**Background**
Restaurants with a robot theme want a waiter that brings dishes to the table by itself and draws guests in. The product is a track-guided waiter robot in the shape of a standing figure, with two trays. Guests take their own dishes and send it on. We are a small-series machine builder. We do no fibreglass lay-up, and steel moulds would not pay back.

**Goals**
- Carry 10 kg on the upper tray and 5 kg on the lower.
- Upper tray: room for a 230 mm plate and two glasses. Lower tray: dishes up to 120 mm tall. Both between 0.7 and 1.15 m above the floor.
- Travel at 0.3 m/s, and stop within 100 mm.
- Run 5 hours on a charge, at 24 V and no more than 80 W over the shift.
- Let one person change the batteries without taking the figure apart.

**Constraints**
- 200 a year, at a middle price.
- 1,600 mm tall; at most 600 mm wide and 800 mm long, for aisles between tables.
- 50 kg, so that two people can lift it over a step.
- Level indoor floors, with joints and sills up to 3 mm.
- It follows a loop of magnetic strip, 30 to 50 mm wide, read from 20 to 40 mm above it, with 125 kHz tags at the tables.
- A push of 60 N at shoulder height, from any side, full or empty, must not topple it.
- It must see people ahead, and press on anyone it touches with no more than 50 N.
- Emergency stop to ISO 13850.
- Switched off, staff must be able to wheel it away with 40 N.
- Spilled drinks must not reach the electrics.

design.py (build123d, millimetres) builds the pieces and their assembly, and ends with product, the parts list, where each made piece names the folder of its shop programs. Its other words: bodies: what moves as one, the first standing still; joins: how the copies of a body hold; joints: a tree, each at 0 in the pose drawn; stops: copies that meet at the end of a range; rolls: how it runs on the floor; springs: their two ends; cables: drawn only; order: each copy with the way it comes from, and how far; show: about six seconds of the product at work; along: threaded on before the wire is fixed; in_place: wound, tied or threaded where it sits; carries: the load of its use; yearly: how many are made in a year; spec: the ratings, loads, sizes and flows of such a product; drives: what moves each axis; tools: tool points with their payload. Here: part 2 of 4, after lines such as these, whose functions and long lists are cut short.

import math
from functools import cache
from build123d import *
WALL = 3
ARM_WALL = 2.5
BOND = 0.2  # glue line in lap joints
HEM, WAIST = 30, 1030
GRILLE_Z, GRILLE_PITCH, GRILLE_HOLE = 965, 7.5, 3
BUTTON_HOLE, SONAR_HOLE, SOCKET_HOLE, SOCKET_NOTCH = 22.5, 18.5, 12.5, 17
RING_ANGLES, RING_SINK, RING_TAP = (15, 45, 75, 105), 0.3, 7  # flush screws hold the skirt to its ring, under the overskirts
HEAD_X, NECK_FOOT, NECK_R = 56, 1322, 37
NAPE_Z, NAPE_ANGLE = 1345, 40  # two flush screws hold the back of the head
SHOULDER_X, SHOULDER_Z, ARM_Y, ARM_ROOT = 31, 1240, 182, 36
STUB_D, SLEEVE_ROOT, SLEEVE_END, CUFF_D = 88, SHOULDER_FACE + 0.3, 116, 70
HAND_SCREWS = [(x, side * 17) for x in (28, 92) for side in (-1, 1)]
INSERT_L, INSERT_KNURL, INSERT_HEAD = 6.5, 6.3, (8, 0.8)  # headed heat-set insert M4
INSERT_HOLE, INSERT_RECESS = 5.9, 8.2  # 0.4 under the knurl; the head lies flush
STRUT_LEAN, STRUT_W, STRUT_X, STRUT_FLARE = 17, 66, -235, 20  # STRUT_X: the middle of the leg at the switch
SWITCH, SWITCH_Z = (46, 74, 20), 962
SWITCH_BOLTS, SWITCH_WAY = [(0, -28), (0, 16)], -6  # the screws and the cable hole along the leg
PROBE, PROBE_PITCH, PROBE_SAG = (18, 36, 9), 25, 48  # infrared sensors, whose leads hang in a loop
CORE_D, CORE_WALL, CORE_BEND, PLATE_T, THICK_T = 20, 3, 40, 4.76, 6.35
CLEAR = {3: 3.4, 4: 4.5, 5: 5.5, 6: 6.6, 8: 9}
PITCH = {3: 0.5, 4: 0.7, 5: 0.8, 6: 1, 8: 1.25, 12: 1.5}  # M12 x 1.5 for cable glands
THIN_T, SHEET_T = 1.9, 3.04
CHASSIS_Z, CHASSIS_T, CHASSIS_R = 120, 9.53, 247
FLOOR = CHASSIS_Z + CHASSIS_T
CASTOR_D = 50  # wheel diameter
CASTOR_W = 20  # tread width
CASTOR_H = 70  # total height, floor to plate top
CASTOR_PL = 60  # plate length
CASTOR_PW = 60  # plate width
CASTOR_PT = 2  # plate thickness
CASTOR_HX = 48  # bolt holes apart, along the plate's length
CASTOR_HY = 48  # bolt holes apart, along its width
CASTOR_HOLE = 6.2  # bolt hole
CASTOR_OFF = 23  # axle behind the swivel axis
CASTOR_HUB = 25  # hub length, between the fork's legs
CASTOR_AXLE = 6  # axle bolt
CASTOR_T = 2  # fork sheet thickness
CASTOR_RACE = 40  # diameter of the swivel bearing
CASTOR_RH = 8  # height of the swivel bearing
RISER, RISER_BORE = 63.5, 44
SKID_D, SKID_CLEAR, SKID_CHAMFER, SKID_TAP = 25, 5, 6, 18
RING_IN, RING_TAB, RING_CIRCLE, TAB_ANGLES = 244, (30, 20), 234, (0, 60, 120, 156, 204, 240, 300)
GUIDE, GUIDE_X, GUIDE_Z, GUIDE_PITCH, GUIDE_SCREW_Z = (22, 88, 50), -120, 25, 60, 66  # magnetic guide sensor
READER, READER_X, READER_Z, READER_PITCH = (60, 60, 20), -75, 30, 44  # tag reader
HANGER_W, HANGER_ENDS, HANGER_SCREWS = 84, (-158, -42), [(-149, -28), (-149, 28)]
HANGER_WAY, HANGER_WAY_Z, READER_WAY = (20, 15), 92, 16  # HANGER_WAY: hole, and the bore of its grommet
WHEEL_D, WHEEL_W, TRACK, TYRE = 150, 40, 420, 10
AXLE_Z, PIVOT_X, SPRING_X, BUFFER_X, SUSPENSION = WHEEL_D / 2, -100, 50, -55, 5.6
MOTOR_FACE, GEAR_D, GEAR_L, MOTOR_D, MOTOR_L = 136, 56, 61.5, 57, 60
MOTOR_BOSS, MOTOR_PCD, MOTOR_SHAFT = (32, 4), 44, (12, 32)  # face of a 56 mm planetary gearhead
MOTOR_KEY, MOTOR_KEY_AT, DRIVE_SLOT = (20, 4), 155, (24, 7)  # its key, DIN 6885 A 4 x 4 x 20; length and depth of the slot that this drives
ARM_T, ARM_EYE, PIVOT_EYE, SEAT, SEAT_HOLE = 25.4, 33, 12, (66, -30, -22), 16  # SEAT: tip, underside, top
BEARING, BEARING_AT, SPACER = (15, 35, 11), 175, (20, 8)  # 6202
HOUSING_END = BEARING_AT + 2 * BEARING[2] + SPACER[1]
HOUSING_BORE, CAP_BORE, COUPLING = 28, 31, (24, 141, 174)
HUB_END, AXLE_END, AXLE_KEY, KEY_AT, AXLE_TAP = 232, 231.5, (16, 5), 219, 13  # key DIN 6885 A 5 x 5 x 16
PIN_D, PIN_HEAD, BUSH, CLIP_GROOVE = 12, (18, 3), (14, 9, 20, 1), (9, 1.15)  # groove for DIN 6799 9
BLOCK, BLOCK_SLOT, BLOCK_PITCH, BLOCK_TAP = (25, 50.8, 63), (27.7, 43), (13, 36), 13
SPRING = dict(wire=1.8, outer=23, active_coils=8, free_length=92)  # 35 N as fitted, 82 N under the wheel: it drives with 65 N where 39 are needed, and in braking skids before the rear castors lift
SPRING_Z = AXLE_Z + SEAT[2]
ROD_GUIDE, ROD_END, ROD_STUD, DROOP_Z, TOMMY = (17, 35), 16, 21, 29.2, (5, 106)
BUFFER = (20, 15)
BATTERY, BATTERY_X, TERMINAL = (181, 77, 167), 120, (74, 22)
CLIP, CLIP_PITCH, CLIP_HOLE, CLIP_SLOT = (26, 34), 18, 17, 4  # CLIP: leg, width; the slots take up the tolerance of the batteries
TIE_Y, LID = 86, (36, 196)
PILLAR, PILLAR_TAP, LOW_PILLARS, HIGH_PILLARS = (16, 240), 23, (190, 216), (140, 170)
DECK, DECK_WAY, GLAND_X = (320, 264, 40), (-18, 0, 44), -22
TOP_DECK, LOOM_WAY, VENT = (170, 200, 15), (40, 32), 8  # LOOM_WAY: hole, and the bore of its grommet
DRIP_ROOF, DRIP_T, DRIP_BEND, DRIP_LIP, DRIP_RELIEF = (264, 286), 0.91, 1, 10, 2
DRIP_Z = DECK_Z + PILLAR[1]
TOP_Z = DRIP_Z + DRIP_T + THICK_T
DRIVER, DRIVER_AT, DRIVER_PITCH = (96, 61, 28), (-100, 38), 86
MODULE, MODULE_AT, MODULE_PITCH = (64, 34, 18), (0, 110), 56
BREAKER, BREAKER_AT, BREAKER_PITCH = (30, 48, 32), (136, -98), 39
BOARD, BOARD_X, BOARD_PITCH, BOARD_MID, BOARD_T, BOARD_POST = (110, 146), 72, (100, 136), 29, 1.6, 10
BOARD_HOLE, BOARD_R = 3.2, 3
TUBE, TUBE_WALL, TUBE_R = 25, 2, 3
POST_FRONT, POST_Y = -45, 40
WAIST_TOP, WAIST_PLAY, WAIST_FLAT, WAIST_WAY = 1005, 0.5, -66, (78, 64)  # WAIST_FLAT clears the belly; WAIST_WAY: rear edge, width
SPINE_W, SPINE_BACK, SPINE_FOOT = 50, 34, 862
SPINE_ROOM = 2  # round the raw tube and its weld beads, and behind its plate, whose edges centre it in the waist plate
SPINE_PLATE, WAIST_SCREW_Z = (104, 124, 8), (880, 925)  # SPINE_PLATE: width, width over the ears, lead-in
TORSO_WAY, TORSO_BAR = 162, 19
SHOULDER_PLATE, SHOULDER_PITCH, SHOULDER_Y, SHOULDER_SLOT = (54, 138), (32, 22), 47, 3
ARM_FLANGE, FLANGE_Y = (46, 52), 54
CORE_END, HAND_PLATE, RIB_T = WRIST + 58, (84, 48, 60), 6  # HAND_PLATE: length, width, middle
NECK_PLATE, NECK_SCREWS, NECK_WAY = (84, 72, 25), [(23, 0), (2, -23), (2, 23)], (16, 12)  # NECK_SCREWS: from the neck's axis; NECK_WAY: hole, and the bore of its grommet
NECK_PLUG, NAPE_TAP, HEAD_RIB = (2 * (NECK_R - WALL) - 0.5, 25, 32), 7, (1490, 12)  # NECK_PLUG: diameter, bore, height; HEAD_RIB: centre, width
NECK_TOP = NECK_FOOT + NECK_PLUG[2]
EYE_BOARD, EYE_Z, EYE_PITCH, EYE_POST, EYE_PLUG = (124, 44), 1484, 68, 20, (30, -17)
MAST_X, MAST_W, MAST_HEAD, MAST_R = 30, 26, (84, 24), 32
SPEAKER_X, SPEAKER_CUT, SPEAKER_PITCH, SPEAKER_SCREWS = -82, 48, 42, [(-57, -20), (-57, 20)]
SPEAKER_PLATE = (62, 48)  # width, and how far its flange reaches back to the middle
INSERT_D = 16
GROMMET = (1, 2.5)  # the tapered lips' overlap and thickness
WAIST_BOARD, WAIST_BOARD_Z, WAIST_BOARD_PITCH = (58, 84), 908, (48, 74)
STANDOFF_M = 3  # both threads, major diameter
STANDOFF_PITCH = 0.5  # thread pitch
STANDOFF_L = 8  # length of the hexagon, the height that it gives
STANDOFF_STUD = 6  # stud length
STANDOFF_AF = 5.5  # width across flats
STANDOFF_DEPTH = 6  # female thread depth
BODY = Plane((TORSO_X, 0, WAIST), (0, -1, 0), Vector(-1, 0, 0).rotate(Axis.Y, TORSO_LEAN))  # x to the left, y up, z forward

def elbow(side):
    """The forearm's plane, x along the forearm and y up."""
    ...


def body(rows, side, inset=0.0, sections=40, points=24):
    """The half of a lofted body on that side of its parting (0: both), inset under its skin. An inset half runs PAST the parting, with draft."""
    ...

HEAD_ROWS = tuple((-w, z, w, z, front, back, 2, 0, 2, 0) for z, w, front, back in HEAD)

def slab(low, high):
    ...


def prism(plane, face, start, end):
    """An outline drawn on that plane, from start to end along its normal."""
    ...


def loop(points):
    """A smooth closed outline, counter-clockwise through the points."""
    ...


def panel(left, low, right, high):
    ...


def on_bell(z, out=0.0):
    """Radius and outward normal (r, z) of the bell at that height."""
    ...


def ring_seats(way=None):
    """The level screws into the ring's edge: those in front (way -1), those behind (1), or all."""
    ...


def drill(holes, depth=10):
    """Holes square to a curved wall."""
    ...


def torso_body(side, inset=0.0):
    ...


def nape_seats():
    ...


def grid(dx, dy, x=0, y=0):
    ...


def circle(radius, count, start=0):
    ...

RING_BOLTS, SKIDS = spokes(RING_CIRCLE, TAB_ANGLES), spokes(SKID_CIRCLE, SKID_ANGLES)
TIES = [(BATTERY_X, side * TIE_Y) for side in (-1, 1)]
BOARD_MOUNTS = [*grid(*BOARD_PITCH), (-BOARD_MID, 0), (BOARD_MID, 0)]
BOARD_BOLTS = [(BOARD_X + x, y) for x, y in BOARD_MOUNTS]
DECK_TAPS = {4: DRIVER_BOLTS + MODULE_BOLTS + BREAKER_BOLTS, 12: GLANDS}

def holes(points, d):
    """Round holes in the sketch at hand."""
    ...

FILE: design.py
def make_rear_riser():
    """Solid steel: the two are the counterweight to the trays."""
    with BuildPart() as riser:
        with BuildSketch():
            Rectangle(RISER, RISER)
            holes(grid(CASTOR_HX, CASTOR_HY), CLEAR[6])
        extrude(amount=CHASSIS_Z - CASTOR_H)
    return riser.part


def make_castor_riser():
    with BuildPart() as riser:
        add(make_rear_riser())
        Hole(RISER_BORE / 2)
    return riser.part


SKID_L = CHASSIS_Z - SKID_CLEAR


def make_skid():
    """The chamfer lets it ride up a sill."""
    return turned([(0, 0), (SKID_D - 2 * SKID_CHAMFER, 0), (SKID_D, SKID_CHAMFER), (SKID_D, SKID_L - 0.5), (SKID_D - 1, SKID_L), *tapped(8, SKID_L, -1, SKID_TAP)[::-1]])


RING_R = round(on_bell(FLOOR, -WALL - 0.1)[0], 1)


def ring_taps():
    """The mouths of the skirt screws' threads."""
    return [Plane(Vector(0, 0, THICK_T / 2) + place.z_dir * RING_R, z_dir=place.z_dir) for place in ring_seats()]


def make_skirt_ring():
    with BuildPart() as ring:
        with BuildSketch():
            Circle(RING_R)
            Circle(RING_IN, mode=Mode.SUBTRACT)
            with Locations([Rot(0, 0, angle) * Pos(RING_CIRCLE + 5, 0) for angle in TAB_ANGLES]):
                RectangleRounded(*RING_TAB, 6)
            holes(RING_BOLTS, 6)
        extrude(amount=THICK_T)
        with Locations(ring_taps()):
            add(turned([*tapped(3, 0, -1, RING_TAP), (0, 0)]), mode=Mode.SUBTRACT)
    return ring.part


def bent(points, thickness, width):
    """A strip bent along the line through points (x, z), with its metal to the left of that line and an inside radius of one thickness."""
    with BuildPart() as strip:
        with BuildSketch(Plane.XZ) as section:
            ways = [(Vector(b) - Vector(a)).normalized() for a, b in zip(points, points[1:])]
            lefts = [w.rotate(Axis.Z, 90) * thickness for w in ways]
            far = [Vector(p) + shift for p, shift in zip(points, [lefts[0], *(a + b for a, b in zip(lefts, lefts[1:])), lefts[-1]])]
            add(Face(Wire.make_polygon([*map(Vector, points), *far[::-1]])))
            for k, (a, b) in enumerate(zip(ways, ways[1:]), 1):
                corners = (points[k], far[k]) if a.cross(b).Z < 0 else (far[k], points[k])
                for corner, radius in zip(corners, (thickness, 2 * thickness)):
                    fillet(section.vertices().sort_by_distance(corner)[0], radius)
        extrude(amount=width / 2, both=True)
    return strip.part


def past_bend(root, radius, angle):
    """The plane of a lip's inner face, where its bend ends. The bend starts at the origin of root, runs along its x, and turns toward its -z."""
    return Plane(root.location * Pos(0, 0, -radius) * Rot(0, angle, 0) * Pos(0, 0, radius))


def lip(width, length, thickness, radius, angle):
    """A bend and the flat beyond it, on the edge of a sheet that lies on z = 0 and ends at x = 0."""
    with BuildPart() as flange:
        add(prism(past_bend(Plane.XY, radius, angle), panel(0, -width / 2, length, width / 2), 0, thickness))
        revolve(Plane.YZ * panel(-width / 2, 0, width / 2, thickness), Axis((0, 0, -radius), (0, 1, 0)), angle)
    return flange.part


HANGER = [(HANGER_ENDS[0], CHASSIS_Z - SHEET_T), (GUIDE_X, CHASSIS_Z - SHEET_T), (GUIDE_X, READER_Z + READER[2]), (HANGER_ENDS[1], READER_Z + READER[2])]
GUIDE_BOLTS = [(side * GUIDE_PITCH / 2, GUIDE_SCREW_Z) for side in (-1, 1)]
READER_BOLTS = [(READER_X, side * READER_PITCH / 2) for side in (-1, 1)]


def make_sensor_hanger():
    """Aluminium, so as not to disturb the guide sensor."""
    with BuildPart() as hanger:
        add(bent(HANGER, SHEET_T, HANGER_W))
        drill([(Plane((x, y, CHASSIS_Z)), CLEAR[4]) for x, y in HANGER_SCREWS], 4)
        drill([(Plane((GUIDE_X, y, z), z_dir=(1, 0, 0)), CLEAR[4]) for y, z in GUIDE_BOLTS], 4)
        drill([(Plane((x, y, HANGER[-1][1])), CLEAR[4]) for x, y in READER_BOLTS], 4)
        drill([(Plane((GUIDE_X, 0, HANGER_WAY_Z), z_dir=(1, 0, 0)), HANGER_WAY[0]), (Plane((READER_X, 0, HANGER[-1][1])), READER_WAY)], 4)
    return hanger.part


CLIP_BEND = [(0, CLIP[0]), (0, 0), (CLIP[0], 0)]


def make_battery_clip():
    with BuildPart() as clip:
        add(bent(CLIP_BEND, THIN_T, CLIP[1]))
        with BuildSketch():
            with Locations([(CLIP_HOLE, side * CLIP_PITCH / 2) for side in (-1, 1)]):
                SlotCenterToCenter(CLIP_SLOT, CLEAR[4])
        extrude(amount=THIN_T, mode=Mode.SUBTRACT)
    return clip.part


def make_battery_cover():
    """With its two screws slackened by a spanner, it slides off them under the deck."""
    with BuildPart() as lid:
        with BuildSketch():
            RectangleRounded(*LID, 3)
            with Locations([(LID[0] / 2, y) for _, y in TIES]):
                SlotCenterToCenter(LID[0], CLEAR[8], mode=Mode.SUBTRACT)
        extrude(amount=PLATE_T)
    return lid.part


def turned(profile):
    """A piece turned about z from its half section, (diameter, z) corner by corner."""
    with BuildPart() as piece:
        with BuildSketch(Plane.XZ):
            add(Face(Wire.make_polygon([(d / 2, z) for d, z in profile])))
        revolve(axis=Axis.Z)
    return piece.part


def tapped(d, mouth, way, depth):
    """The half section of a blind tapped hole, from the drill's point out to the mouth; way: into the piece."""
    core, floor = d - PITCH[d], depth + 3 * PITCH[d]
    return [(0, mouth + way * (floor + 0.3 * core)), (core, mouth + way * floor), (core, mouth + way * depth), (d, mouth + way * depth), (d, mouth)]


def post(d, length, low, high):
    """A round bar with a tapped hole, (thread, depth), in each end."""
    return turned([*tapped(low[0], 0, 1, low[1]), (d - 1, 0), (d, 0.5), (d, length - 0.5), (d - 1, length), *tapped(high[0], length, -1, high[1])[::-1]])


def make_pillar():
    return post(*PILLAR, (8, PILLAR_TAP), (8, PILLAR_TAP))


def make_middle_deck():
    with BuildPart() as deck:
        with BuildSketch():
            RectangleRounded(*DECK)
            holes([DECK_WAY[:2]], DECK_WAY[2])
            holes(grid(*LOW_PILLARS) + grid(*HIGH_PILLARS), CLEAR[8])
            holes(BOARD_BOLTS, CLEAR[3])
            for d, points in DECK_TAPS.items():
                holes(points, d)
        extrude(amount=PLATE_T)
    return deck.part


# ---------------------------------------------------------------- drive units
def axle_plane(side):
    """z outward along the axle, from the middle plane; x down."""
    return Plane((0, 0, AXLE_Z), (0, 0, -1), (0, side, 0))


MOTOR_BOLTS = circle(MOTOR_PCD / 2, 4, 45)


@cache
def arm_outline():
    tip, under, top = SEAT
    with BuildSketch() as outline:
        lean = math.asin((ARM_EYE - PIVOT_EYE) / -PIVOT_X)
        touch = Vector(-math.sin(lean), math.cos(lean))
        with BuildLine():
            high, low = Vector(PIVOT_X, 0) + touch * PIVOT_EYE, touch * ARM_EYE
            Line(high, low)
            ThreePointArc(low, (ARM_EYE, 0), (low.X, -low.Y))
            Line((low.X, -low.Y), (high.X, -high.Y))
            ThreePointArc((high.X, -high.Y), (PIVOT_X - PIVOT_EYE, 0), high)
        make_face()
        with Locations((0, under)):
            Rectangle(tip, top - under, align=Align.MIN)
        fillet([v for v in outline.vertices() if 1 < v.X < ARM_EYE and v.Y < 0], 7)
        fillet([v for v in outline.vertices() if v.X > tip - 1], 2)
    return outline.face()


def make_swing_arm():
    with BuildPart() as arm:
        with BuildSketch():
            add(arm_outline())
            holes([(0, 0)], MOTOR_BOSS[0])
            holes([(PIVOT_X, 0)], BUSH[0])
            holes(MOTOR_BOLTS, CLEAR[5])
        extrude(amount=ARM_T / 2, both=True)
        chamfer([e for e in arm.edges().filter_by(GeomType.CIRCLE) if e.is_closed and e.radius > 5], 0.4)
        drill([(Plane((SPRING_X, SEAT[1], 0), z_dir=(0, 1, 0)), SEAT_HOLE)], 10)
    return arm.part


def make_pivot_block():
    with BuildPart() as block:
        Box(*BLOCK, align=(Align.CENTER, Align.CENTER, Align.MAX))
        with Locations((0, 0, -BLOCK[2])):
            Box(BLOCK[0], *BLOCK_SLOT, align=(Align.CENTER, Align.CENTER, Align.MIN), mode=Mode.SUBTRACT)
        with Locations(Plane.XZ.shift_origin((0, 0, AXLE_Z - CHASSIS_Z))):
            Cylinder(PIN_D / 2, BLOCK[1], mode=Mode.SUBTRACT)
        chamfer([e for e in block.edges().filter_by(GeomType.CIRCLE) if abs(e.arc_center.Y) > BLOCK[1] / 2 - 1], 0.4)
        with GridLocations(*BLOCK_PITCH, 2, 2):
            add(turned([*tapped(6, 0, -1, BLOCK_TAP), (0, 0)]), mode=Mode.SUBTRACT)
    return block.part


PIN_GROOVE = -BLOCK[1] - 0.2
PIN_PROFILE = [(PIN_HEAD[0] - 1, PIN_HEAD[1]), (PIN_HEAD[0], PIN_HEAD[1] - 0.5), (PIN_HEAD[0], 0), (PIN_D - 0.04, 0), (PIN_D - 0.04, PIN_GROOVE), (CLIP_GROOVE[0], PIN_GROOVE),
               (CLIP_GROOVE[0], PIN_GROOVE - CLIP_GROOVE[1]), (PIN_D - 0.04, PIN_GROOVE - CLIP_GROOVE[1]), (PIN_D - 0.04, PIN_GROOVE - 3.2), (PIN_D - 1.64, PIN_GROOVE - 4)]


def make_pivot_pin():
    return turned([(0, PIN_PROFILE[0][1]), *PIN_PROFILE, (0, PIN_PROFILE[-1][1])])


ROD_TOP, ROD_NECK, ROD_THREAD = CHASSIS_Z + ROD_STUD, CHASSIS_Z - ROD_GUIDE[1], 15
ROD_PROFILE = [(6.4, ROD_TOP), (8, ROD_TOP - 0.8), (8, CHASSIS_Z), (ROD_GUIDE[0], CHASSIS_Z), (ROD_GUIDE[0], ROD_NECK + 2), (ROD_GUIDE[0] - 4, ROD_NECK), (8, ROD_NECK), (8, ROD_END + 0.8), (6.4, ROD_END)]


def make_spring_rod():
    with BuildPart() as rod:
        add(turned([(0, ROD_TOP), *ROD_PROFILE, (0, ROD_END)]))
        drill([(Plane((0, 0, TOMMY[1]), z_dir=(1, 0, 0)), TOMMY[0])])  # a bar holds the rod here while its nuts go on
    return rod.part


def ring(bore, outside, width):
    return turned([(bore, 0), (outside, 0), (outside, width), (bore, width)])


def make_suspension_spring():
    return ring(SPRING["outer"] - 2 * SPRING["wire"], SPRING["outer"], CHASSIS_Z - SPRING_Z)


HOUSING_FOOT, SPIGOT_D = MOTOR_FACE + ARM_T, MOTOR_BOSS[0] - 0.04
SPIGOT_END = HOUSING_FOOT - MOTOR_BOSS[1]


def make_bearing_housing():
    with BuildPart() as housing:
        add(turned([(HOUSING_BORE, SPIGOT_END), (SPIGOT_D - 1, SPIGOT_END), (SPIGOT_D, SPIGOT_END + 0.5), (SPIGOT_D, HOUSING_FOOT), (GEAR_D, HOUSING_FOOT), (GEAR_D, HOUSING_END - 0.5), (GEAR_D - 1, HOUSING_END),
                    (BEARING[1] + 1, HOUSING_END), (BEARING[1], HOUSING_END - 0.5), (BEARING[1], BEARING_AT), (HOUSING_BORE, BEARING_AT)]))
        with BuildSketch():
            with Locations(MOTOR_BOLTS):
                Circle(CLEAR[5] / 2)
        extrude(amount=HOUSING_END, mode=Mode.SUBTRACT)
    return housing.part


def make_bearing_cap():
    with BuildPart() as cap:
        with BuildSketch():
            Circle(GEAR_D / 2)
            holes([(0, 0)], CAP_BORE)
            holes(MOTOR_BOLTS, CLEAR[5])
        extrude(amount=THIN_T)
    return cap.part


def make_bearing_spacer():
    return ring(BEARING[0] + 0.5, *SPACER)


WHEEL_SEAT, SOCKET_END = BEARING[0] - 0.02, MOTOR_FACE + MOTOR_SHAFT[1] + 2
AXLE_PROFILE = [(WHEEL_SEAT - 1, AXLE_END), (WHEEL_SEAT, AXLE_END - 0.5), (WHEEL_SEAT, HOUSING_END + 0.5), (BEARING[0], HOUSING_END), (BEARING[0], BEARING_AT), (SPACER[0], BEARING_AT),
                (SPACER[0], COUPLING[2]), (COUPLING[0], COUPLING[2]), (COUPLING[0], COUPLING[1] + 0.5), (COUPLING[0] - 1, COUPLING[1])]
KEY_SEAT = Plane((BEARING[0] / 2 - 3, 0, KEY_AT), (0, 0, 1), (1, 0, 0))


def make_axle():
    bore = MOTOR_SHAFT[0]
    with BuildPart() as axle:
        add(turned([*tapped(6, AXLE_END, -1, AXLE_TAP), *AXLE_PROFILE, (bore + 0.6, COUPLING[1]), (bore, COUPLING[1] + 0.3), (bore, SOCKET_END), (0, SOCKET_END + 0.3 * bore)]))
        with BuildSketch(KEY_SEAT):
            SlotOverall(*AXLE_KEY)
        extrude(amount=AXLE_KEY[1], mode=Mode.SUBTRACT)
        with BuildSketch(Plane((COUPLING[0] / 2, 0, COUPLING[1]), (0, 0, 1), (1, 0, 0))):
            SlotCenterToCenter(2 * DRIVE_SLOT[0], MOTOR_KEY[1])
        extrude(amount=-DRIVE_SLOT[1], mode=Mode.SUBTRACT)
    return axle.part


# ---------------------------------------------------------------- frame
LUG_X, SPINE_X, PLATE_BACK = SPINE_BACK - THICK_T, SPINE_BACK - TUBE / 2, SPINE_BACK + THICK_T
POSTS = [(x, side * POST_Y) for x in (POST_FRONT, LUG_X - TUBE / 2) for side in (-1, 1)]
WAIST_UNDER, FLANGE_Z = WAIST_TOP - THICK_T, SHOULDER_Z - CORE_D / 2 - THICK_T
POST_L, SPINE_L, NECK_L = WAIST_UNDER - TOP_Z, FLANGE_Z - THICK_T - SPINE_FOOT, NECK_FOOT - PLATE_T - FLANGE_Z


def make_top_deck():
    with BuildPart() as deck:
        with BuildSketch():
            RectangleRounded(*TOP_DECK)
            holes([(0, 0)], LOOM_WAY[0])
            holes(grid(*HIGH_PILLARS), CLEAR[8])
            holes(POSTS, VENT)
        extrude(amount=THICK_T)
    return deck.part


def drip_lips():
    """Root and width of each lip: turned up in front and behind, and down at the sides."""
    long, wide = DRIP_ROOF
    return [one for way in (-1, 1) for one in ((Plane((way * long / 2, 0, DRIP_T), (way, 0, 0), (0, 0, -1)), wide - 2 * DRIP_RELIEF),
                                                 (Plane((0, way * wide / 2, 0), (0, way, 0), (0, 0, 1)), long - 2 * DRIP_RELIEF))]


def make_drip_roof():
    """It lies under all that could drip from the waist, and sheds it to the sides, beyond the middle deck and the batteries."""
    long, wide = DRIP_ROOF
    with BuildPart() as roof:
        with BuildSketch():
            Rectangle(long, wide - 2 * DRIP_RELIEF)
            Rectangle(long - 2 * DRIP_RELIEF, wide)
            holes([(0, 0)], LOOM_WAY[0])
            holes(grid(*HIGH_PILLARS), CLEAR[8])
        extrude(amount=DRIP_T)
        add([root * lip(width, DRIP_LIP, DRIP_T, DRIP_BEND, 90) for root, width in drip_lips()])
    return roof.part


def frame_tube(length, width=TUBE):
    with BuildPart() as tube:
        with BuildSketch():
            RectangleRounded(TUBE, width, TUBE_R)
            RectangleRounded(TUBE - 2 * TUBE_WALL, width - 2 * TUBE_WALL, TUBE_R - TUBE_WALL, mode=Mode.SUBTRACT)
        extrude(amount=length)
    return tube.part


def make_frame_post():
    return frame_tube(POST_L)


def make_spine_post():
    return frame_tube(SPINE_L, SPINE_W)


def make_neck_post():
    return frame_tube(NECK_L)


def make_waist_plate():
    rear, width = WAIST_WAY
    with BuildPart() as plate:
        with BuildSketch():
            Circle(round(on_bell(WAIST_TOP, -WALL)[0] - WAIST_PLAY, 1))
            add(panel(WAIST_FLAT, -100, 100, 100), mode=Mode.INTERSECT)
            with Locations((SPINE_X, 0)):
                Rectangle(TUBE + 2 * SPINE_ROOM, SPINE_W + 2 * SPINE_ROOM, mode=Mode.SUBTRACT)
            with Locations((SPINE_BACK - WAIST_PLAY, 0)):
                Rectangle(WAIST_PLAY + THICK_T + SPINE_ROOM, SPINE_PLATE[0] + 2 * WAIST_PLAY, align=(Align.MIN, Align.CENTER), mode=Mode.SUBTRACT)
            with Locations(((SPINE_BACK + rear) / 2, 0)):
                RectangleRounded(rear - SPINE_BACK, width, THICK_T, mode=Mode.SUBTRACT)
            holes(SPEAKER_SCREWS, 4)
        extrude(amount=THICK_T)
    return plate.part


# Lugs and spine plate are drawn as seen from behind, with their heights from the spine's foot.
LUG_TAPS = [(0, z - SPINE_FOOT) for z in WAIST_SCREW_Z]
WAIST_BOLTS = [(side * POST_Y, z) for side in (-1, 1) for _, z in LUG_TAPS]
WAIST_BOARD_BOLTS = grid(*WAIST_BOARD_PITCH, 0, WAIST_BOARD_Z - SPINE_FOOT)


def make_waist_lug():
    with BuildPart() as lug:
        with BuildSketch():
            Rectangle(TUBE, WAIST_UNDER - SPINE_FOOT, align=(Align.CENTER, Align.MIN))
            holes(LUG_TAPS, 6)
        extrude(amount=THICK_T)
    return lug.part


def make_spine_plate():
    width, ears, lead = SPINE_PLATE
    with BuildPart() as plate:
        with BuildSketch() as outline:
            Rectangle(width, WAIST - SPINE_FOOT, align=(Align.CENTER, Align.MIN))
            chamfer(outline.vertices().group_by(Axis.Y)[0], lead)
            with Locations((0, WAIST_TOP - SPINE_FOOT)):
                Rectangle(ears, WAIST - WAIST_TOP, align=(Align.CENTER, Align.MIN))
            holes(WAIST_BOLTS, CLEAR[6])
            holes(WAIST_BOARD_BOLTS, 3)
        extrude(amount=THICK_T)
    return plate.part


def inside_torso(z):
    """The room inside the torso at that height, less the glue line."""
    room = BODY * torso_body(0, WALL + 0.12)
    rays = [Axis((0, 0, z), Vector(1, 0, 0).rotate(Axis.Z, angle)) for angle in range(0, 360, 10)]
    hits = [max((p for p, _ in room.find_intersection_points(ray)), key=ray.direction.dot) for ray in rays]
    return [(p.X, p.Y) for p in hits]


def make_torso_plate():
    """A ring with a cross bar. With the upper body lifted off, a hand goes through it to the shoulder screws, the stop button and the cables."""
    with BuildPart() as plate:
        with BuildSketch():
            Circle(TORSO_WAY / 2 + 1)
            add(panel(PLATE_BACK - TORSO_BAR, -100, PLATE_BACK, 100), mode=Mode.INTERSECT)
            add(loop([min(pair, key=lambda p: math.hypot(*p)) for pair in zip(inside_torso(WAIST), inside_torso(WAIST + THICK_T))]) - Face(Wire.make_circle(TORSO_WAY / 2)))
            with Locations((SPINE_X, 0)):
                Rectangle(TUBE, SPINE_W + WAIST_PLAY, mode=Mode.SUBTRACT)
        extrude(amount=THICK_T)
    return plate.part


SHOULDER_BOLTS = [p for side in (-1, 1) for p in grid(*SHOULDER_PITCH, 0, side * SHOULDER_Y)]
FLANGE_TAPS = grid(*SHOULDER_PITCH, 0, SHOULDER_Y - FLANGE_Y)


def make_shoulder_plate():
    with BuildPart() as plate:
        with BuildSketch():
            RectangleRounded(*SHOULDER_PLATE, 5)
            with Locations(SHOULDER_BOLTS):
                SlotCenterToCenter(SHOULDER_SLOT, CLEAR[6], rotation=90, mode=Mode.SUBTRACT)
        extrude(amount=THICK_T)
    return plate.part


def make_arm_flange():
    """It is welded to the core in one jig with the hand plate, which sets the two parallel."""
    with BuildPart() as flange:
        with BuildSketch():
            RectangleRounded(*ARM_FLANGE, 4)
            holes(FLANGE_TAPS, 6)
        extrude(amount=THICK_T)
    return flange.part


def make_shell_insert():
    with BuildPart() as disc:
        with BuildSketch():
            Circle(INSERT_D / 2)
            holes([(0, 0)], 4)
        extrude(amount=PLATE_T)
    return disc.part


def core_corners(side):
    arm = elbow(side)
    return [Vector(SHOULDER_X, side * ARM_ROOT, SHOULDER_Z), Vector(SHOULDER_X, side * ARM_Y, SHOULDER_Z), arm.origin, arm.origin + arm.x_dir * CORE_END]


def arm_core(side):
    corners = core_corners(side)
    with BuildPart() as core:
        with BuildLine() as path:
            FilletPolyline(*corners, radius=CORE_BEND)
        with BuildSketch(Plane(corners[0], z_dir=(0, side, 0))):
            Circle(CORE_D / 2)
            Circle(CORE_D / 2 - CORE_WALL, mode=Mode.SUBTRACT)
        sweep(path=path.line)
    return core.part


def make_left_arm_core():
    return arm_core(-1)


def make_right_arm_core():
    return arm_core(1)


def make_hand_plate():
    with BuildPart() as plate:
        with BuildSketch():
            with Locations((HAND_PLATE[2], 0)):
                RectangleRounded(*HAND_PLATE[:2], 6)
            holes(HAND_SCREWS, 4)
        extrude(amount=PLATE_T)
    return plate.part


def rib(d):
    """It slips over the core, and carries the arm's shells."""
    with BuildPart() as web:
        with BuildSketch():
            Circle(d / 2)
            with Locations((d / 2, 0)):
                SlotCenterToCenter(d, CORE_D + BOND, mode=Mode.SUBTRACT)
        extrude(amount=RIB_T)
    return web.part


def make_shoulder_rib():
    return rib(STUB_D - 2 * ARM_WALL - 0.4)


def make_arm_rib():
    return rib(CUFF_D - 2 * ARM_WALL - 0.4)


NECK_BOLTS = [(HEAD_X + x, y) for x, y in NECK_SCREWS]


def make_neck_plate():
    with BuildPart() as plate:
        with BuildSketch():
            with Locations((HEAD_X - 4, 0)):
                RectangleRounded(*NECK_PLATE)
            holes([(HEAD_X, 0)], NECK_WAY[0])
            holes([(SHOULDER_X, 0)], VENT)
            holes(NECK_BOLTS, 4)
        extrude(amount=PLATE_T)
    return plate.part


PLUG_PROFILE = [(NECK_PLUG[0] - 1, NECK_PLUG[2]), (NECK_PLUG[0], NECK_PLUG[2] - 0.5), (NECK_PLUG[0], 0)]


def plug_taps():
    """The mouths of the nape screws' threads."""
    return [Plane(Vector(0, 0, NAPE_Z - NECK_FOOT) + place.z_dir * NECK_PLUG[0] / 2, z_dir=place.z_dir) for place in nape_seats()]


def make_neck_plug():
    """The front of the head is bonded to it, and the back screwed."""
    _, bore, height = NECK_PLUG
    with BuildPart() as plug:
        add(turned([(bore, height), *PLUG_PROFILE, (bore, 0)]))
        with BuildSketch():
            with Locations(NECK_SCREWS):
                Circle(CLEAR[4] / 2)
        extrude(amount=height, mode=Mode.SUBTRACT)
        with Locations(plug_taps()):
            add(turned([*tapped(3, 0, -1, NAPE_TAP), (0, 0)]), mode=Mode.SUBTRACT)
    return plug.part

def make_head_rib():
    """It backs the seam from cheek to cheek: bonded into the front of the head, it locates the back."""
    room, centre = body(HEAD_ROWS, 0, WALL + 0.15), Vector(0, HEAD_RIB[0])
    ways = [Vector(1, 0).rotate(Axis.Z, angle) for angle in range(-35, 216, 10)]
    reach = [max(way.dot(p - centre) for p, _ in room.find_intersection_points(Axis(centre + Vector(0, 0, RIB_T / 2), way))) for way in ways]
    with BuildPart() as web:
        with BuildSketch() as horseshoe:
            with BuildLine():
                outer, inner = [Spline([centre + way * (r - inset) for way, r in zip(ways, reach)]) for inset in (0, HEAD_RIB[1])]
                Line(outer @ 0, inner @ 0)
                Line(outer @ 1, inner @ 1)
            make_face()
            fillet(horseshoe.vertices(), 3)
        extrude(amount=RIB_T)
    return web.part


MAST_BEND = MAST_X + 2 * SHEET_T
MAST = [(MAST_X, EYE_Z), (MAST_X, NECK_TOP), (MAST_BEND + 2, NECK_TOP)]


def mast_foot():
    """The round foot on the neck plug, as seen from above."""
    with BuildSketch() as foot:
        with Locations((HEAD_X, 0)):
            Circle(MAST_R)
        with Locations((MAST_BEND + 4, 0)):
            Rectangle(100, 100, align=(Align.MAX, Align.CENTER), mode=Mode.SUBTRACT)
        with Locations((MAST_BEND, 0)):
            Rectangle(10, MAST_W, align=(Align.MIN, Align.CENTER))
        holes([(HEAD_X, 0)], NECK_WAY[0])
        holes(NECK_BOLTS, CLEAR[4])
    return foot.face()


def mast_head():
    """The cross bar for the eye board, as seen from the front."""
    with BuildSketch() as bar:
        with Locations((0, EYE_Z)):
            RectangleRounded(*MAST_HEAD, 5)
        holes([(side * EYE_PITCH / 2, EYE_Z) for side in (-1, 1)], CLEAR[3])
    return bar.face()


def make_head_mast():
    with BuildPart() as mast:
        add(bent(MAST, SHEET_T, MAST_W))
        add(prism(Plane.XY, mast_foot(), NECK_TOP, NECK_TOP + SHEET_T))
        add(prism(Plane.YZ, mast_head(), MAST_X, MAST_X + SHEET_T))
    return mast.part


SPEAKER_BEND = [(-SPEAKER_PLATE[1], WAIST_TOP + SHEET_T), (SPEAKER_X, WAIST_TOP + SHEET_T), (SPEAKER_X, GRILLE_Z - SPEAKER_PLATE[0] / 2)]
SPEAKER_BOLTS = grid(SPEAKER_PITCH, SPEAKER_PITCH, 0, GRILLE_Z)


def make_speaker_bracket():
    with BuildPart() as bracket:
        add(bent(SPEAKER_BEND, SHEET_T, SPEAKER_PLATE[0]))
        drill([(Plane((x, y, WAIST_TOP)), CLEAR[4]) for x, y in SPEAKER_SCREWS], 4)
        drill([(Plane((SPEAKER_X, y, z), z_dir=(1, 0, 0)), d) for (y, z), d in [((0, GRILLE_Z), SPEAKER_CUT), *((p, 3) for p in SPEAKER_BOLTS)]], 4)
    return bracket.part


# ---------------------------------------------------------------- boards
def board(size, mounts):
    with BuildPart() as bare:
        with BuildSketch():
            RectangleRounded(*size, BOARD_R)
            holes(mounts, BOARD_HOLE)
        extrude(amount=BOARD_T)
    return bare.part


EYE_MOUNTS = [(side * EYE_PITCH / 2, 0) for side in (-1, 1)]
WAIST_MOUNTS = grid(*WAIST_BOARD_PITCH)


def make_main_board():
    return board(BOARD, BOARD_MOUNTS)


def make_waist_board():
    """All the leads of the upper body end here, and one plug parts it from the base."""
    return board(WAIST_BOARD, WAIST_MOUNTS)


def make_eye_board():
    return board(EYE_BOARD, EYE_MOUNTS)


# ---------------------------------------------------------------- standard parts
SOCKETS = {3: (5.5, 2.5), 4: (7, 3), 5: (8.5, 4), 6: (10, 5), 8: (13, 6)}  # head, key
LOCK_NUTS = {6: (10, 5.2, 1.8), 8: (13, 6.8, 2.4)}  # across flats, height, collar


def with_socket(profile, key, top, depth):
    with BuildPart() as screw:
        add(turned(profile))
        with BuildSketch(Plane.XY.offset(top)):
            RegularPolygon(key / 2, 6, major_radius=False)
        extrude(amount=-depth, mode=Mode.SUBTRACT)
    return screw.part


def shank(d, length):
    tip = min(0.12 * d, 0.6)
    return [(0, -length), (d - 2 * tip, -length), (d, tip - length)]


@cache
def cap_screw(d, length):
    head, key = SOCKETS[d]
    return with_socket([*shank(d, length), (d, 0), (head, 0), (head, 0.9 * d), (0.9 * head, d), (0, d)], key, d, 0.55 * d)


def button_screw(d, length):
    return with_socket([*shank(d, length), (d, 0), (1.9 * d, 0), (1.9 * d, 0.08 * d), (1.5 * d, 0.35 * d), (0.8 * d, 0.55 * d), (0, 0.55 * d)], 0.625 * d, 0.55 * d, 0.33 * d)


@cache
def sunk_screw(d, length):
    return with_socket([*shank(d, length), (d, -0.62 * d), (2.24 * d, 0), (0, 0)], 0.625 * d, 0, 0.44 * d)


def headed(profile, flats, height):
    """A turned part with a hexagon that stands on z = 0."""
    with BuildPart() as piece:
        with BuildSketch():
            RegularPolygon(flats / 2, 6, major_radius=False)
        extrude(amount=height)
        add(turned(profile))
    return piece.part


def make_tie_screw():
    return headed([*shank(8, 180), (8, 0), (0, 0)], 13, 5.3)


def make_tray_screw():
    """With its captive washer, on which it stands."""
    return with_socket([*shank(4, 9), (4, 0), (12, 0), (12, 1), (7, 1), (7, 4.6), (6.3, 5), (0, 5)], 3, 5, 2.2)


def make_waist_standoff():
    up, down = (Align.CENTER, Align.CENTER, Align.MIN), (Align.CENTER, Align.CENTER, Align.MAX)
    with BuildPart() as standoff:
        Cylinder(0.59 * STANDOFF_AF, STANDOFF_L, align=up)
        chamfer(standoff.edges().filter_by(GeomType.CIRCLE), 0.08 * STANDOFF_AF)  # turned ends, which cut the hexagon's corners
        with BuildSketch():
            RegularPolygon(STANDOFF_AF / 2, 6, major_radius=False, rotation=30)
        extrude(amount=STANDOFF_L, mode=Mode.INTERSECT)
        with Locations((0, 0, STANDOFF_L)):
            Cylinder(STANDOFF_M / 2, STANDOFF_DEPTH, align=down, mode=Mode.SUBTRACT)  # female thread, at its major diameter
        Cylinder(STANDOFF_M / 2 - 0.65 * STANDOFF_PITCH, 1.5 * STANDOFF_PITCH, align=down)  # undercut
        with Locations((0, 0, -1.5 * STANDOFF_PITCH)):
            Cylinder(STANDOFF_M / 2, STANDOFF_STUD - 1.5 * STANDOFF_PITCH, align=down)  # stud
        chamfer(standoff.edges().group_by(Axis.Z)[0], 0.6 * STANDOFF_PITCH)
    return standoff.part


def make_insert():
    d, head = INSERT_HEAD
    return turned([(4, 0), (d, 0), (d, -head), (INSERT_HOLE, -head), (INSERT_HOLE, -INSERT_L), (4, -INSERT_L)])  # without the knurl, which melts 0.2 into the wall


def make_cable_gland():
    with BuildPart() as gland:
        add(headed([(0, -8), (12, -8), (12, 5.5), (16.7, 5.5), (16.7, 16), (15.5, 18), (12, 22), (0, 22)], 15, 3.5))
        Cylinder(3, 60, mode=Mode.SUBTRACT)
    return gland.part


def nut(d, flats, height, collar=0.0):
    with BuildPart() as piece:
        with BuildSketch():
            RegularPolygon(flats / 2, 6, major_radius=False)
        extrude(amount=height)
        if collar:
            Cylinder(0.45 * flats, height + collar, align=(Align.CENTER, Align.CENTER, Align.MIN))
        Cylinder(d / 2, 4 * height, mode=Mode.SUBTRACT)
    return piece.part


def make_e_clip():
    with BuildPart() as clip:
        with BuildSketch():
            Circle(9.25)
            Circle(CLIP_GROOVE[0] / 2, mode=Mode.SUBTRACT)
            with Locations((6, 0)):
                Rectangle(12, 7.6, mode=Mode.SUBTRACT)
        extrude(amount=1.1)
    return clip.part


def make_key():
    with BuildPart() as key:
        with BuildSketch():
            SlotOverall(*AXLE_KEY)
        extrude(amount=AXLE_KEY[1])
    return key.part


def make_bush():
    outside, length, flange, lip = BUSH
    return turned([(PIN_D, lip), (flange, lip), (flange, 0), (outside, 0), (outside, lip - length + 0.8), (outside - 0.6, lip - length), (PIN_D, lip - length)])


def make_buffer():
    d, height = BUFFER
    return turned([(0, 8), (6, 8), (6, 0), (d, 0), (d, -height), (0, -height)])


def grommet(hole, bore, sheet):
    overlap, lip = GROMMET
    d = hole + 2 * overlap
    return turned([(bore, -lip), (d - lip, -lip), (d, 0), (hole, 0), (hole, sheet), (d, sheet), (d - lip, sheet + lip), (bore, sheet + lip)])


def make_hanger_grommet():
    return grommet(*HANGER_WAY, SHEET_T)


def make_loom_grommet():
    return grommet(*LOOM_WAY, TOP_Z - DRIP_Z)


def make_neck_grommet():
    return grommet(*NECK_WAY, PLATE_T)


def make_mast_grommet():
    return grommet(*NECK_WAY, SHEET_T)


# ---------------------------------------------------------------- bought units
UP = (Align.CENTER, Align.CENTER, Align.MIN)


def make_castor_plate():
    with BuildPart() as plate:
        with Locations((0, 0, -CASTOR_PT / 2)):
            Box(CASTOR_PL, CASTOR_PW, CASTOR_PT)
        fillet(plate.edges().filter_by(Axis.Z), 2.5 * CASTOR_PT)
        with GridLocations(CASTOR_HX, CASTOR_HY, 2, 2):
            Hole(CASTOR_HOLE / 2)
        with Locations((0, 0, -CASTOR_PT)):  # upper ball race
            Cone(0.36 * CASTOR_RACE, 0.46 * CASTOR_RACE, 0.45 * CASTOR_RH, rotation=(180, 0, 0), align=(Align.CENTER, Align.CENTER, Align.MIN))
        floor = CASTOR_PT + CASTOR_RH + CASTOR_T
        with Locations((0, 0, -floor / 2 - 0.2)):  # king pin, riveted under the fork
            Cylinder(CASTOR_AXLE / 2 + 1, floor + 0.4 - CASTOR_PT)
        with Locations((0, 0, -floor - 0.2)):
            Cone(0.8 * CASTOR_AXLE + 1, 0.6 * CASTOR_AXLE, 0.3 * CASTOR_AXLE, rotation=(180, 0, 0), align=(Align.CENTER, Align.CENTER, Align.MIN))
        Cylinder(0.8 * CASTOR_AXLE, CASTOR_PT, mode=Mode.SUBTRACT)  # the pin's head lies sunk in the plate
    return plate.part


def make_castor_fork():
    top, axle = -CASTOR_PT - CASTOR_RH, CASTOR_D / 2 - CASTOR_H
    with BuildPart() as fork:
        with BuildSketch(Plane.YZ):  # bent sheet: a crown and two legs
            with Locations((0, top - CASTOR_H)):
                RectangleRounded(CASTOR_HUB + 2 * CASTOR_T, 2 * CASTOR_H, 2.5 * CASTOR_T)
                RectangleRounded(CASTOR_HUB, 2 * CASTOR_H - 2 * CASTOR_T, 1.5 * CASTOR_T, mode=Mode.SUBTRACT)
        extrude(amount=2 * CASTOR_D, both=True)
        with BuildSketch(Plane.XZ):  # outline from the side
            with Locations((-CASTOR_OFF, axle)):
                Circle(1.3 * CASTOR_AXLE)
            with Locations((0, top - CASTOR_RH / 2)):
                Rectangle(CASTOR_RACE, CASTOR_RH)
            make_hull()
        extrude(amount=CASTOR_D, both=True, mode=Mode.INTERSECT)
        with Locations((0, 0, top)):  # lower ball race
            Cone(CASTOR_RACE / 2, 0.46 * CASTOR_RACE, 0.5 * CASTOR_RH, align=(Align.CENTER, Align.CENTER, Align.MIN))
        with Locations((0, 0, top)):
            Cylinder(CASTOR_AXLE / 2 + 1.1, 3 * CASTOR_RH, mode=Mode.SUBTRACT)
        with Locations(Location((-CASTOR_OFF, 0, axle), (90, 0, 0))):
            Cylinder(CASTOR_AXLE / 2, CASTOR_HUB + 2 * CASTOR_T + 1.6 * CASTOR_AXLE)
        for side in (-1, 1):  # bolt head and nut
            with BuildSketch(Plane((-CASTOR_OFF, side * (CASTOR_HUB / 2 + CASTOR_T), axle), (1, 0, 0), (0, side, 0))):
                RegularPolygon(0.8 * CASTOR_AXLE, 6, major_radius=False)
            extrude(amount=0.65 * CASTOR_AXLE)
    return fork.part


def make_castor_wheel():
    with BuildPart() as wheel:
        with Locations(Location((-CASTOR_OFF, 0, CASTOR_D / 2 - CASTOR_H), (90, 0, 0))):
            Cylinder(CASTOR_D / 2, CASTOR_W)
        fillet(wheel.edges().filter_by(GeomType.CIRCLE), 0.16 * CASTOR_W)
        for side in (-1, 1):
            with Locations(Location((-CASTOR_OFF, side * CASTOR_W / 2, CASTOR_D / 2 - CASTOR_H), (90, 0, 0))):
                Cylinder(0.38 * CASTOR_D, 0.06 * CASTOR_W, mode=Mode.SUBTRACT)  # the rim lies in from the tread
                Cylinder(0.33 * CASTOR_D, 0.6 * CASTOR_W, mode=Mode.SUBTRACT)
        with Locations(Location((-CASTOR_OFF, 0, CASTOR_D / 2 - CASTOR_H), (90, 0, 0))):
            Cylinder(0.9 * CASTOR_AXLE + 2, CASTOR_HUB - 0.4)
            Cylinder(CASTOR_AXLE / 2 + 0.1, 2 * CASTOR_HUB, mode=Mode.SUBTRACT)
    return wheel.part


MOTOR_END = MOTOR_FACE - GEAR_L - MOTOR_L
MOTOR_OUTLET = (MOTOR_D / 2 + 3, 0, MOTOR_END + 7.5)  # where the lead leaves


def make_gear_motor():
    boss, rise = MOTOR_BOSS
    with BuildPart() as motor:
        add(turned([(0, MOTOR_END), (MOTOR_D - 3, MOTOR_END), (MOTOR_D, MOTOR_END + 1.5), (MOTOR_D, MOTOR_FACE - GEAR_L), (GEAR_D, MOTOR_FACE - GEAR_L), (GEAR_D, MOTOR_FACE), (boss - 0.03, MOTOR_FACE),
                    (boss - 0.03, MOTOR_FACE + rise), (MOTOR_SHAFT[0] + 0.1, MOTOR_FACE + rise), (MOTOR_SHAFT[0] + 0.1, MOTOR_FACE - 10), (0, MOTOR_FACE - 10)]))
        with Locations([(x, y, MOTOR_FACE) for x, y in MOTOR_BOLTS]):
            Cylinder(2.5, 22, mode=Mode.SUBTRACT)
        with BuildSketch(Plane.XY.offset(MOTOR_END + 14)):  # joint of the Hall sensors' cap
            Circle(MOTOR_D / 2)
            Circle(MOTOR_D / 2 - 0.5, mode=Mode.SUBTRACT)
        extrude(amount=0.6, mode=Mode.SUBTRACT)
        with Locations(Location(MOTOR_OUTLET, (0, 90, 0))):
            Cylinder(5, 6, align=(Align.CENTER, Align.CENTER, Align.MAX))
    return motor.part


def make_motor_shaft():
    d, length = MOTOR_SHAFT
    with BuildPart() as shaft:
        add(turned([(0, MOTOR_FACE - 10), (d - 0.02, MOTOR_FACE - 10), (d - 0.02, MOTOR_FACE + length - 0.4), (d - 0.8, MOTOR_FACE + length), (0, MOTOR_FACE + length)]))
        with BuildSketch(Plane((d / 2 - 2.5, 0, MOTOR_KEY_AT), (0, 0, 1), (1, 0, 0))):  # it comes with its key fitted
            SlotOverall(MOTOR_KEY[0], MOTOR_KEY[1] - 0.02)
        extrude(amount=MOTOR_KEY[1])
    return shaft.part


RIM_D, WHEEL_IN, WHEEL_OUT = WHEEL_D - 2 * TYRE, (TRACK - WHEEL_W) / 2, (TRACK + WHEEL_W) / 2


def make_wheel_hub():
    bore, web = BEARING[0], WHEEL_OUT - 12
    with BuildPart() as hub:
        add(turned([(bore + 1, HOUSING_END), (SPACER[0], HOUSING_END), (SPACER[0], HOUSING_END + 3), (30, HOUSING_END + 3), (30, web), (RIM_D - 10, web), (RIM_D - 8, WHEEL_IN), (RIM_D, WHEEL_IN), (RIM_D, WHEEL_OUT),
                    (RIM_D - 9, WHEEL_OUT), (RIM_D - 10, web + 7), (34, web + 7), (30, HUB_END), (bore, HUB_END), (bore, HOUSING_END + 0.5)]))
        add(slab((0, -AXLE_KEY[1] / 2, 0), (bore / 2 + 2.3, AXLE_KEY[1] / 2, HUB_END)), mode=Mode.SUBTRACT)
        with PolarLocations(40, 6):
            Cylinder(10, 2 * HUB_END, mode=Mode.SUBTRACT)
    return hub.part


def make_tyre():
    with BuildPart() as tyre:
        with Locations((0, 0, WHEEL_IN)):
            add(ring(RIM_D, WHEEL_D, WHEEL_W))
        fillet([e for e in tyre.edges().filter_by(GeomType.CIRCLE) if e.radius > RIM_D / 2 + 1], 4)
    return tyre.part


def case(size, radius=2):
    with BuildPart() as box:
        with BuildSketch():
            RectangleRounded(*size[:2], radius)
        extrude(amount=size[2])
    return box.part


def make_battery():
    with BuildPart() as battery:
        add(case(BATTERY, 4))
        with Locations([(TERMINAL[0], side * TERMINAL[1], BATTERY[2]) for side in (-1, 1)]):
            Cylinder(6, 5, align=UP)
    return battery.part


def lugged(size, pitch):
    """A case with a screw lug at each end of its length."""
    with BuildPart() as unit:
        add(case((*size[:2], 3)))
        add(case((pitch - 9, size[1] - 2, size[2])))
        with GridLocations(pitch, 0, 2, 1):
            Cylinder(CLEAR[4] / 2, 10, mode=Mode.SUBTRACT)
    return unit.part


def make_motor_driver():
    with BuildPart() as driver:
        add(lugged(DRIVER, DRIVER_PITCH))
        with Locations((-8, 0, DRIVER[2])):
            with GridLocations(0, 7, 1, 7):
                Box(50, 4, 12, mode=Mode.SUBTRACT)  # cooling fins
        with Locations((DRIVER_PITCH / 2 - 12, 0, DRIVER[2])):
            Box(10, 50, 8, align=UP)  # plug-in terminals
    return driver.part


def make_module():
    with BuildPart() as module:
        add(lugged(MODULE, MODULE_PITCH))
        with Locations((0, 0, MODULE[2])):
            Box(30, 7, 5, align=UP)  # keyed socket
    return module.part


def make_breaker():
    with BuildPart() as breaker:
        add(lugged((BREAKER[1], BREAKER[0], BREAKER[2]), BREAKER_PITCH), rotation=(0, 0, 90))
        with Locations((6, 0, BREAKER[2])):
            Box(8, 10, 6, align=UP)  # reset button
        with Locations([(-7, side * 9, BREAKER[2]) for side in (-1, 1)]):
            Cylinder(3, 5, align=UP)  # terminals
    return breaker.part


def make_guide_sensor():
    with BuildPart() as sensor:
        with Locations((GUIDE_X - GUIDE[0] / 2, 0, GUIDE_Z)):
            add(case(GUIDE))
        drill([(Plane((GUIDE_X, y, z), z_dir=(1, 0, 0)), 4) for y, z in GUIDE_BOLTS], 9)
    return sensor.part


def make_tag_reader():
    with BuildPart() as reader:
        with Locations((READER_X, 0, READER_Z)):
            add(case(READER, 6))
        drill([(Plane((x, y, READER_Z + READER[2])), 4) for x, y in READER_BOLTS], 9)
    return reader.part


BUTTON_BARREL = 22  # barrel thread, major diameter
BUTTON_HEAD = 25  # head diameter
BUTTON_HEAD_H = 2.2  # head height
BUTTON_BUTTON = 17  # button diameter
BUTTON_RAISE = 0.3  # how far the button stands above the head
BUTTON_TRAVEL = 3  # button travel
BUTTON_THREAD_L = 16  # threaded length behind the panel's front
BUTTON_DEPTH = 30  # depth behind the panel's front, without the tabs
BUTTON_TABS = [[-5.5, 0], [0, 0], [5.5, 0], [0, -5.5], [0, 5.5]]  # tabs' places, x and y
BUTTON_TAB_L = 7  # tab length
BUTTON_NUT = 25  # nut across flats
BUTTON_PANEL = 2  # panel thickness for which the nut is drawn
BUTTON_RING = [19.4]  # diameter of the light ring, on lit sizes


def make_button_body():
    with BuildPart() as body:
        with Locations((0, 0, BUTTON_HEAD_H / 2)):
            Cylinder(BUTTON_HEAD / 2, BUTTON_HEAD_H)
        chamfer(body.edges().sort_by(Axis.Z)[-1], 0.8)
        with Locations((0, 0, -BUTTON_THREAD_L / 2)):
            Cylinder(BUTTON_BARREL / 2, BUTTON_THREAD_L)
        with Locations((0, 0, -BUTTON_DEPTH / 2)):
            Cylinder(BUTTON_BARREL / 2 - 1, BUTTON_DEPTH)  # plastic switch block
        with Locations(*[(x, y, -BUTTON_DEPTH - BUTTON_TAB_L / 2) for x, y in BUTTON_TABS]):
            Box(0.5, 2.2 if BUTTON_BARREL < 14 else 2.8, BUTTON_TAB_L)
        with Locations(*[Location((x, y, -BUTTON_DEPTH - BUTTON_TAB_L + 2), (0, 90, 0)) for x, y in BUTTON_TABS]):
            Cylinder(0.6, 1, mode=Mode.SUBTRACT)
        for ring in BUTTON_RING:  # light ring round the button
            with Locations((0, 0, BUTTON_HEAD_H)):
                Cylinder(ring / 2, 0.5, mode=Mode.SUBTRACT)
        with Locations((0, 0, BUTTON_HEAD_H - 2.6 - BUTTON_TRAVEL)):
            Cylinder(BUTTON_BUTTON / 2 + 0.1, 9, align=(Align.CENTER, Align.CENTER, Align.MIN), mode=Mode.SUBTRACT)
    return body.part


def make_button_button():
    with BuildPart() as button:
        with Locations((0, 0, BUTTON_HEAD_H - 2.5)):
            Cylinder(BUTTON_BUTTON / 2, 2.5 + BUTTON_RAISE, align=(Align.CENTER, Align.CENTER, Align.MIN))
        fillet(button.edges().sort_by(Axis.Z)[-1], 0.25)
    return button.part


def make_button_nut():
    with BuildPart() as nut:
        with BuildSketch(Plane.XY.offset(-BUTTON_PANEL)):
            RegularPolygon(BUTTON_NUT / 2, 6, major_radius=False)
            Circle(BUTTON_BARREL / 2 + 0.04, mode=Mode.SUBTRACT)
        extrude(amount=-3)
    return nut.part


# Emergency stop to ISO 13850 and IEC 60947-5-5, for a panel hole of 22.3 to 22.7 (IEC 60947-5-1)
STOP_D, STOP_PITCH, STOP_BARREL_L = 22, 1.5, 13  # the threaded barrel, for panels of 1 to 5
STOP_COLLAR, STOP_COLLAR_H = 29.5, 11
STOP_HEAD, STOP_HEAD_H, STOP_STEM = 40, 19, 18
STOP_RISE, STOP_TRAVEL = 39, 5  # the head's top above the panel, and its travel to the latch
STOP_NUT, STOP_NUT_H, STOP_PANEL = 29, 6, 2  # STOP_PANEL: panel thickness for which the nut is drawn
STOP_COUPLING_H, STOP_BLOCK, STOP_DEEP = 6, (9.7, 38), 47  # the contact block, and its depth behind the panel's front
STOP_MOUTH, STOP_MOUTH_AT = (4.5, 6), 39  # where a wire enters each end of the block: width and depth, and how far behind the panel's front
STOP_SCREW, STOP_SCREW_PITCH = 5.5, 28  # the terminal screws' heads
STOP_DISC, STOP_DISC_T = 60, 0.8  # the yellow ground, clamped under the collar


def make_stop_switch():
    with BuildPart() as body:
        Cylinder(STOP_COLLAR / 2, STOP_COLLAR_H, align=UP)
        fillet(body.edges().group_by(Axis.Z)[-1], 1.2)
        Cylinder(STOP_D / 2, STOP_BARREL_L, rotation=(180, 0, 0), align=UP)
        chamfer(body.edges().group_by(Axis.Z)[0], 0.8)
        with Locations((0, 0, STOP_COLLAR_H)):
            Cylinder(STOP_STEM / 2 + 0.15, 2 * STOP_TRAVEL + 2, mode=Mode.SUBTRACT)  # the head's stem slides here
    return body.part


def make_stop_button():
    """It latches when struck, and is released by a turn."""
    with BuildPart() as head:
        with Locations((0, 0, STOP_RISE - STOP_HEAD_H)):
            Cylinder(STOP_HEAD / 2, STOP_HEAD_H, align=UP)
        fillet(head.edges().group_by(Axis.Z)[-1], STOP_HEAD_H / 2)
        fillet(head.edges().group_by(Axis.Z)[0], 1.5)
        with Locations((0, 0, STOP_COLLAR_H - 0.8)):
            Cylinder(STOP_STEM / 2, STOP_HEAD_H, align=UP)
    return head.part


def make_stop_switch_nut():
    with BuildPart() as nut:
        with BuildSketch(Plane.XY.offset(-STOP_PANEL)):
            Circle(STOP_NUT / 2)
            with PolarLocations(STOP_NUT / 2, 12):
                Circle(1.45, mode=Mode.SUBTRACT)
            Circle(STOP_D / 2, mode=Mode.SUBTRACT)
        extrude(amount=-STOP_NUT_H)
    return nut.part


def make_stop_contacts():
    """One break contact, which the head forces open. It clips onto the barrel once the nut is tight."""
    width, depth = STOP_MOUTH
    with BuildPart() as contacts:
        with BuildSketch(Plane.XY.offset(-STOP_BARREL_L)):
            RectangleRounded(STOP_COLLAR, STOP_COLLAR, 2)
        extrude(amount=-STOP_COUPLING_H)
        with Locations((0, 0, -STOP_DEEP)):
            Box(*STOP_BLOCK, STOP_DEEP - STOP_BARREL_L - STOP_COUPLING_H, align=UP)
        with Locations([(0, end * STOP_BLOCK[1] / 2, -STOP_MOUTH_AT) for end in (-1, 1)]):
            Box(width, 2 * depth, width, mode=Mode.SUBTRACT)
        with Locations([(0, end * STOP_SCREW_PITCH / 2, -STOP_DEEP) for end in (-1, 1)]):
            Cylinder(STOP_SCREW / 2 + 0.5, 3, align=UP, mode=Mode.SUBTRACT)
            with Locations((0, 0, 1)):
                Cylinder(STOP_SCREW / 2, 2.4, align=UP)
                Box(STOP_SCREW + 0.5, 1, 1.6, mode=Mode.SUBTRACT)
    return contacts.part


def make_stop_disc():
    return ring(BUTTON_HOLE, STOP_DISC, STOP_DISC_T)


def make_sonar():
    return turned([(0, -26), (14, -26), (14, -20), (18, -20), (18, 0), (22, 0), (22, 1), (20, 2), (15.5, 2), (15, 1.4), (0, 1.4)])


USB_HEAD, USB_DEPTH, USB_MOUTH = (25, 2), 28, (12.5, 5.1, 9)  # USB_MOUTH: a USB type A receptacle
USB_CAP, USB_TAB = 2, (6, 21)  # thickness of the cap, and depth of its plug; the tether's width and reach


def make_usb_socket():
    """New announcements go to the voice module through it."""
    (d, head), (width, height, depth) = USB_HEAD, USB_MOUTH
    with BuildPart() as socket:
        add(turned([(0, -USB_DEPTH), (18, -USB_DEPTH), (18, -BUTTON_THREAD_L), (BUTTON_BARREL, -BUTTON_THREAD_L), (BUTTON_BARREL, 0), (d, 0), (d, head), (0, head)]))
        with BuildSketch(Plane.XY.offset(head)):
            Rectangle(width, height)
        extrude(amount=-depth, mode=Mode.SUBTRACT)
        with BuildSketch(Plane.XY.offset(head - depth)):  # the tongue
            with Locations((0, height / 5)):
                Rectangle(width - 1.4, 1.8)
        extrude(amount=depth - USB_CAP - 0.5)
    return socket.part


def make_usb_cap():
    """It plugs the socket, and hangs on a tether below it."""
    (d, head), (width, reach) = USB_HEAD, USB_TAB
    with BuildPart() as cap:
        with BuildSketch(Plane.XY.offset(head)):
            Circle(d / 2)
            with Locations((0, -reach / 2)):
                SlotOverall(reach, width, rotation=90)
        extrude(amount=USB_CAP)
        fillet(cap.edges().group_by(Axis.Z)[-1], 0.8)
        with BuildSketch(Plane.XY.offset(head)):
            Rectangle(USB_MOUTH[0] + 0.2, USB_MOUTH[1] + 0.2)
        extrude(amount=-USB_CAP)
    return cap.part


def make_charge_socket():
    return turned([(0, -18), (9, -18), (9, -10), (12, -10), (12, 0), (14.5, 0), (14.5, 2), (13, 3), (5.7, 3), (5.7, -7), (2.5, -7), (2.5, 1), (0, 1)])


def make_speaker():
    with BuildPart() as speaker:
        with BuildSketch():
            RectangleRounded(52, 52, 5)
            holes(grid(SPEAKER_PITCH, SPEAKER_PITCH), CLEAR[3])
        extrude(amount=2)
        add(turned([(0, 0), (47, 0), (34, -18), (40, -18), (40, -32), (0, -32)]))
        add(turned([(0, 2), (44, 2), (16, -9), (10, -6), (0, -5)]), mode=Mode.SUBTRACT)  # the cone
    return speaker.part


def make_release_switch():
    with BuildPart() as switch:
        add(case((*SWITCH[:2], SWITCH[2] - 2), 3))
        drill([(Plane((x, y, 0)), 3) for x, y in SWITCH_BOLTS], 7)
    return switch.part


def make_switch_face():
    return case((*SWITCH[:2], 2), 3)


def make_probe():
    with BuildPart() as probe:
        add(case(PROBE, 1))
        with GridLocations(0, PROBE_PITCH, 1, 2):
            Cylinder(1.6, 4 * PROBE[2], mode=Mode.SUBTRACT)
        drill([(Plane((PROBE[0] / 2, side * 5, PROBE[2] / 2), z_dir=(1, 0, 0)), 5) for side in (-1, 1)], 1)  # sender and receiver
    return probe.part


# ---------------------------------------------------------------- places
SIDES = (-1, 1)  # left, right: copies -1 and -2
LEG_UP = Vector(0, 0, 1).rotate(Axis.Y, STRUT_LEAN)
EYES = Plane((MAST_X - EYE_POST, 0, EYE_Z), (0, -1, 0), (-1, 0, 0))
GRILLE = Plane((SPEAKER_X, 0, GRILLE_Z), (0, -1, 0), (-1, 0, 0))
JUNCTION = Plane((PLATE_BACK + STANDOFF_L, 0, WAIST_BOARD_Z), (0, 1, 0), (1, 0, 0))
OVER_END, TRAILING = Rot(180, 0, 0), Rot(0, 0, 180)
SONAR_NUT, USB_NUT, SOCKET_NUT = (18, 24, 4), (BUTTON_BARREL, BUTTON_NUT, 3), (12, 14, 2.5)  # thread, across flats, height


def above(points, z):
    return [Pos(x, y, z) for x, y in points]


def below(points, z):
    return [Pos(x, y, z) * OVER_END for x, y in points]


def pair(x, y):
    return [(x, side * y) for side in SIDES]


def mirrored(points):
    """Those of the right side, on the left side and then on the right."""
    return [(x, side * y) for side in SIDES for x, y in points]
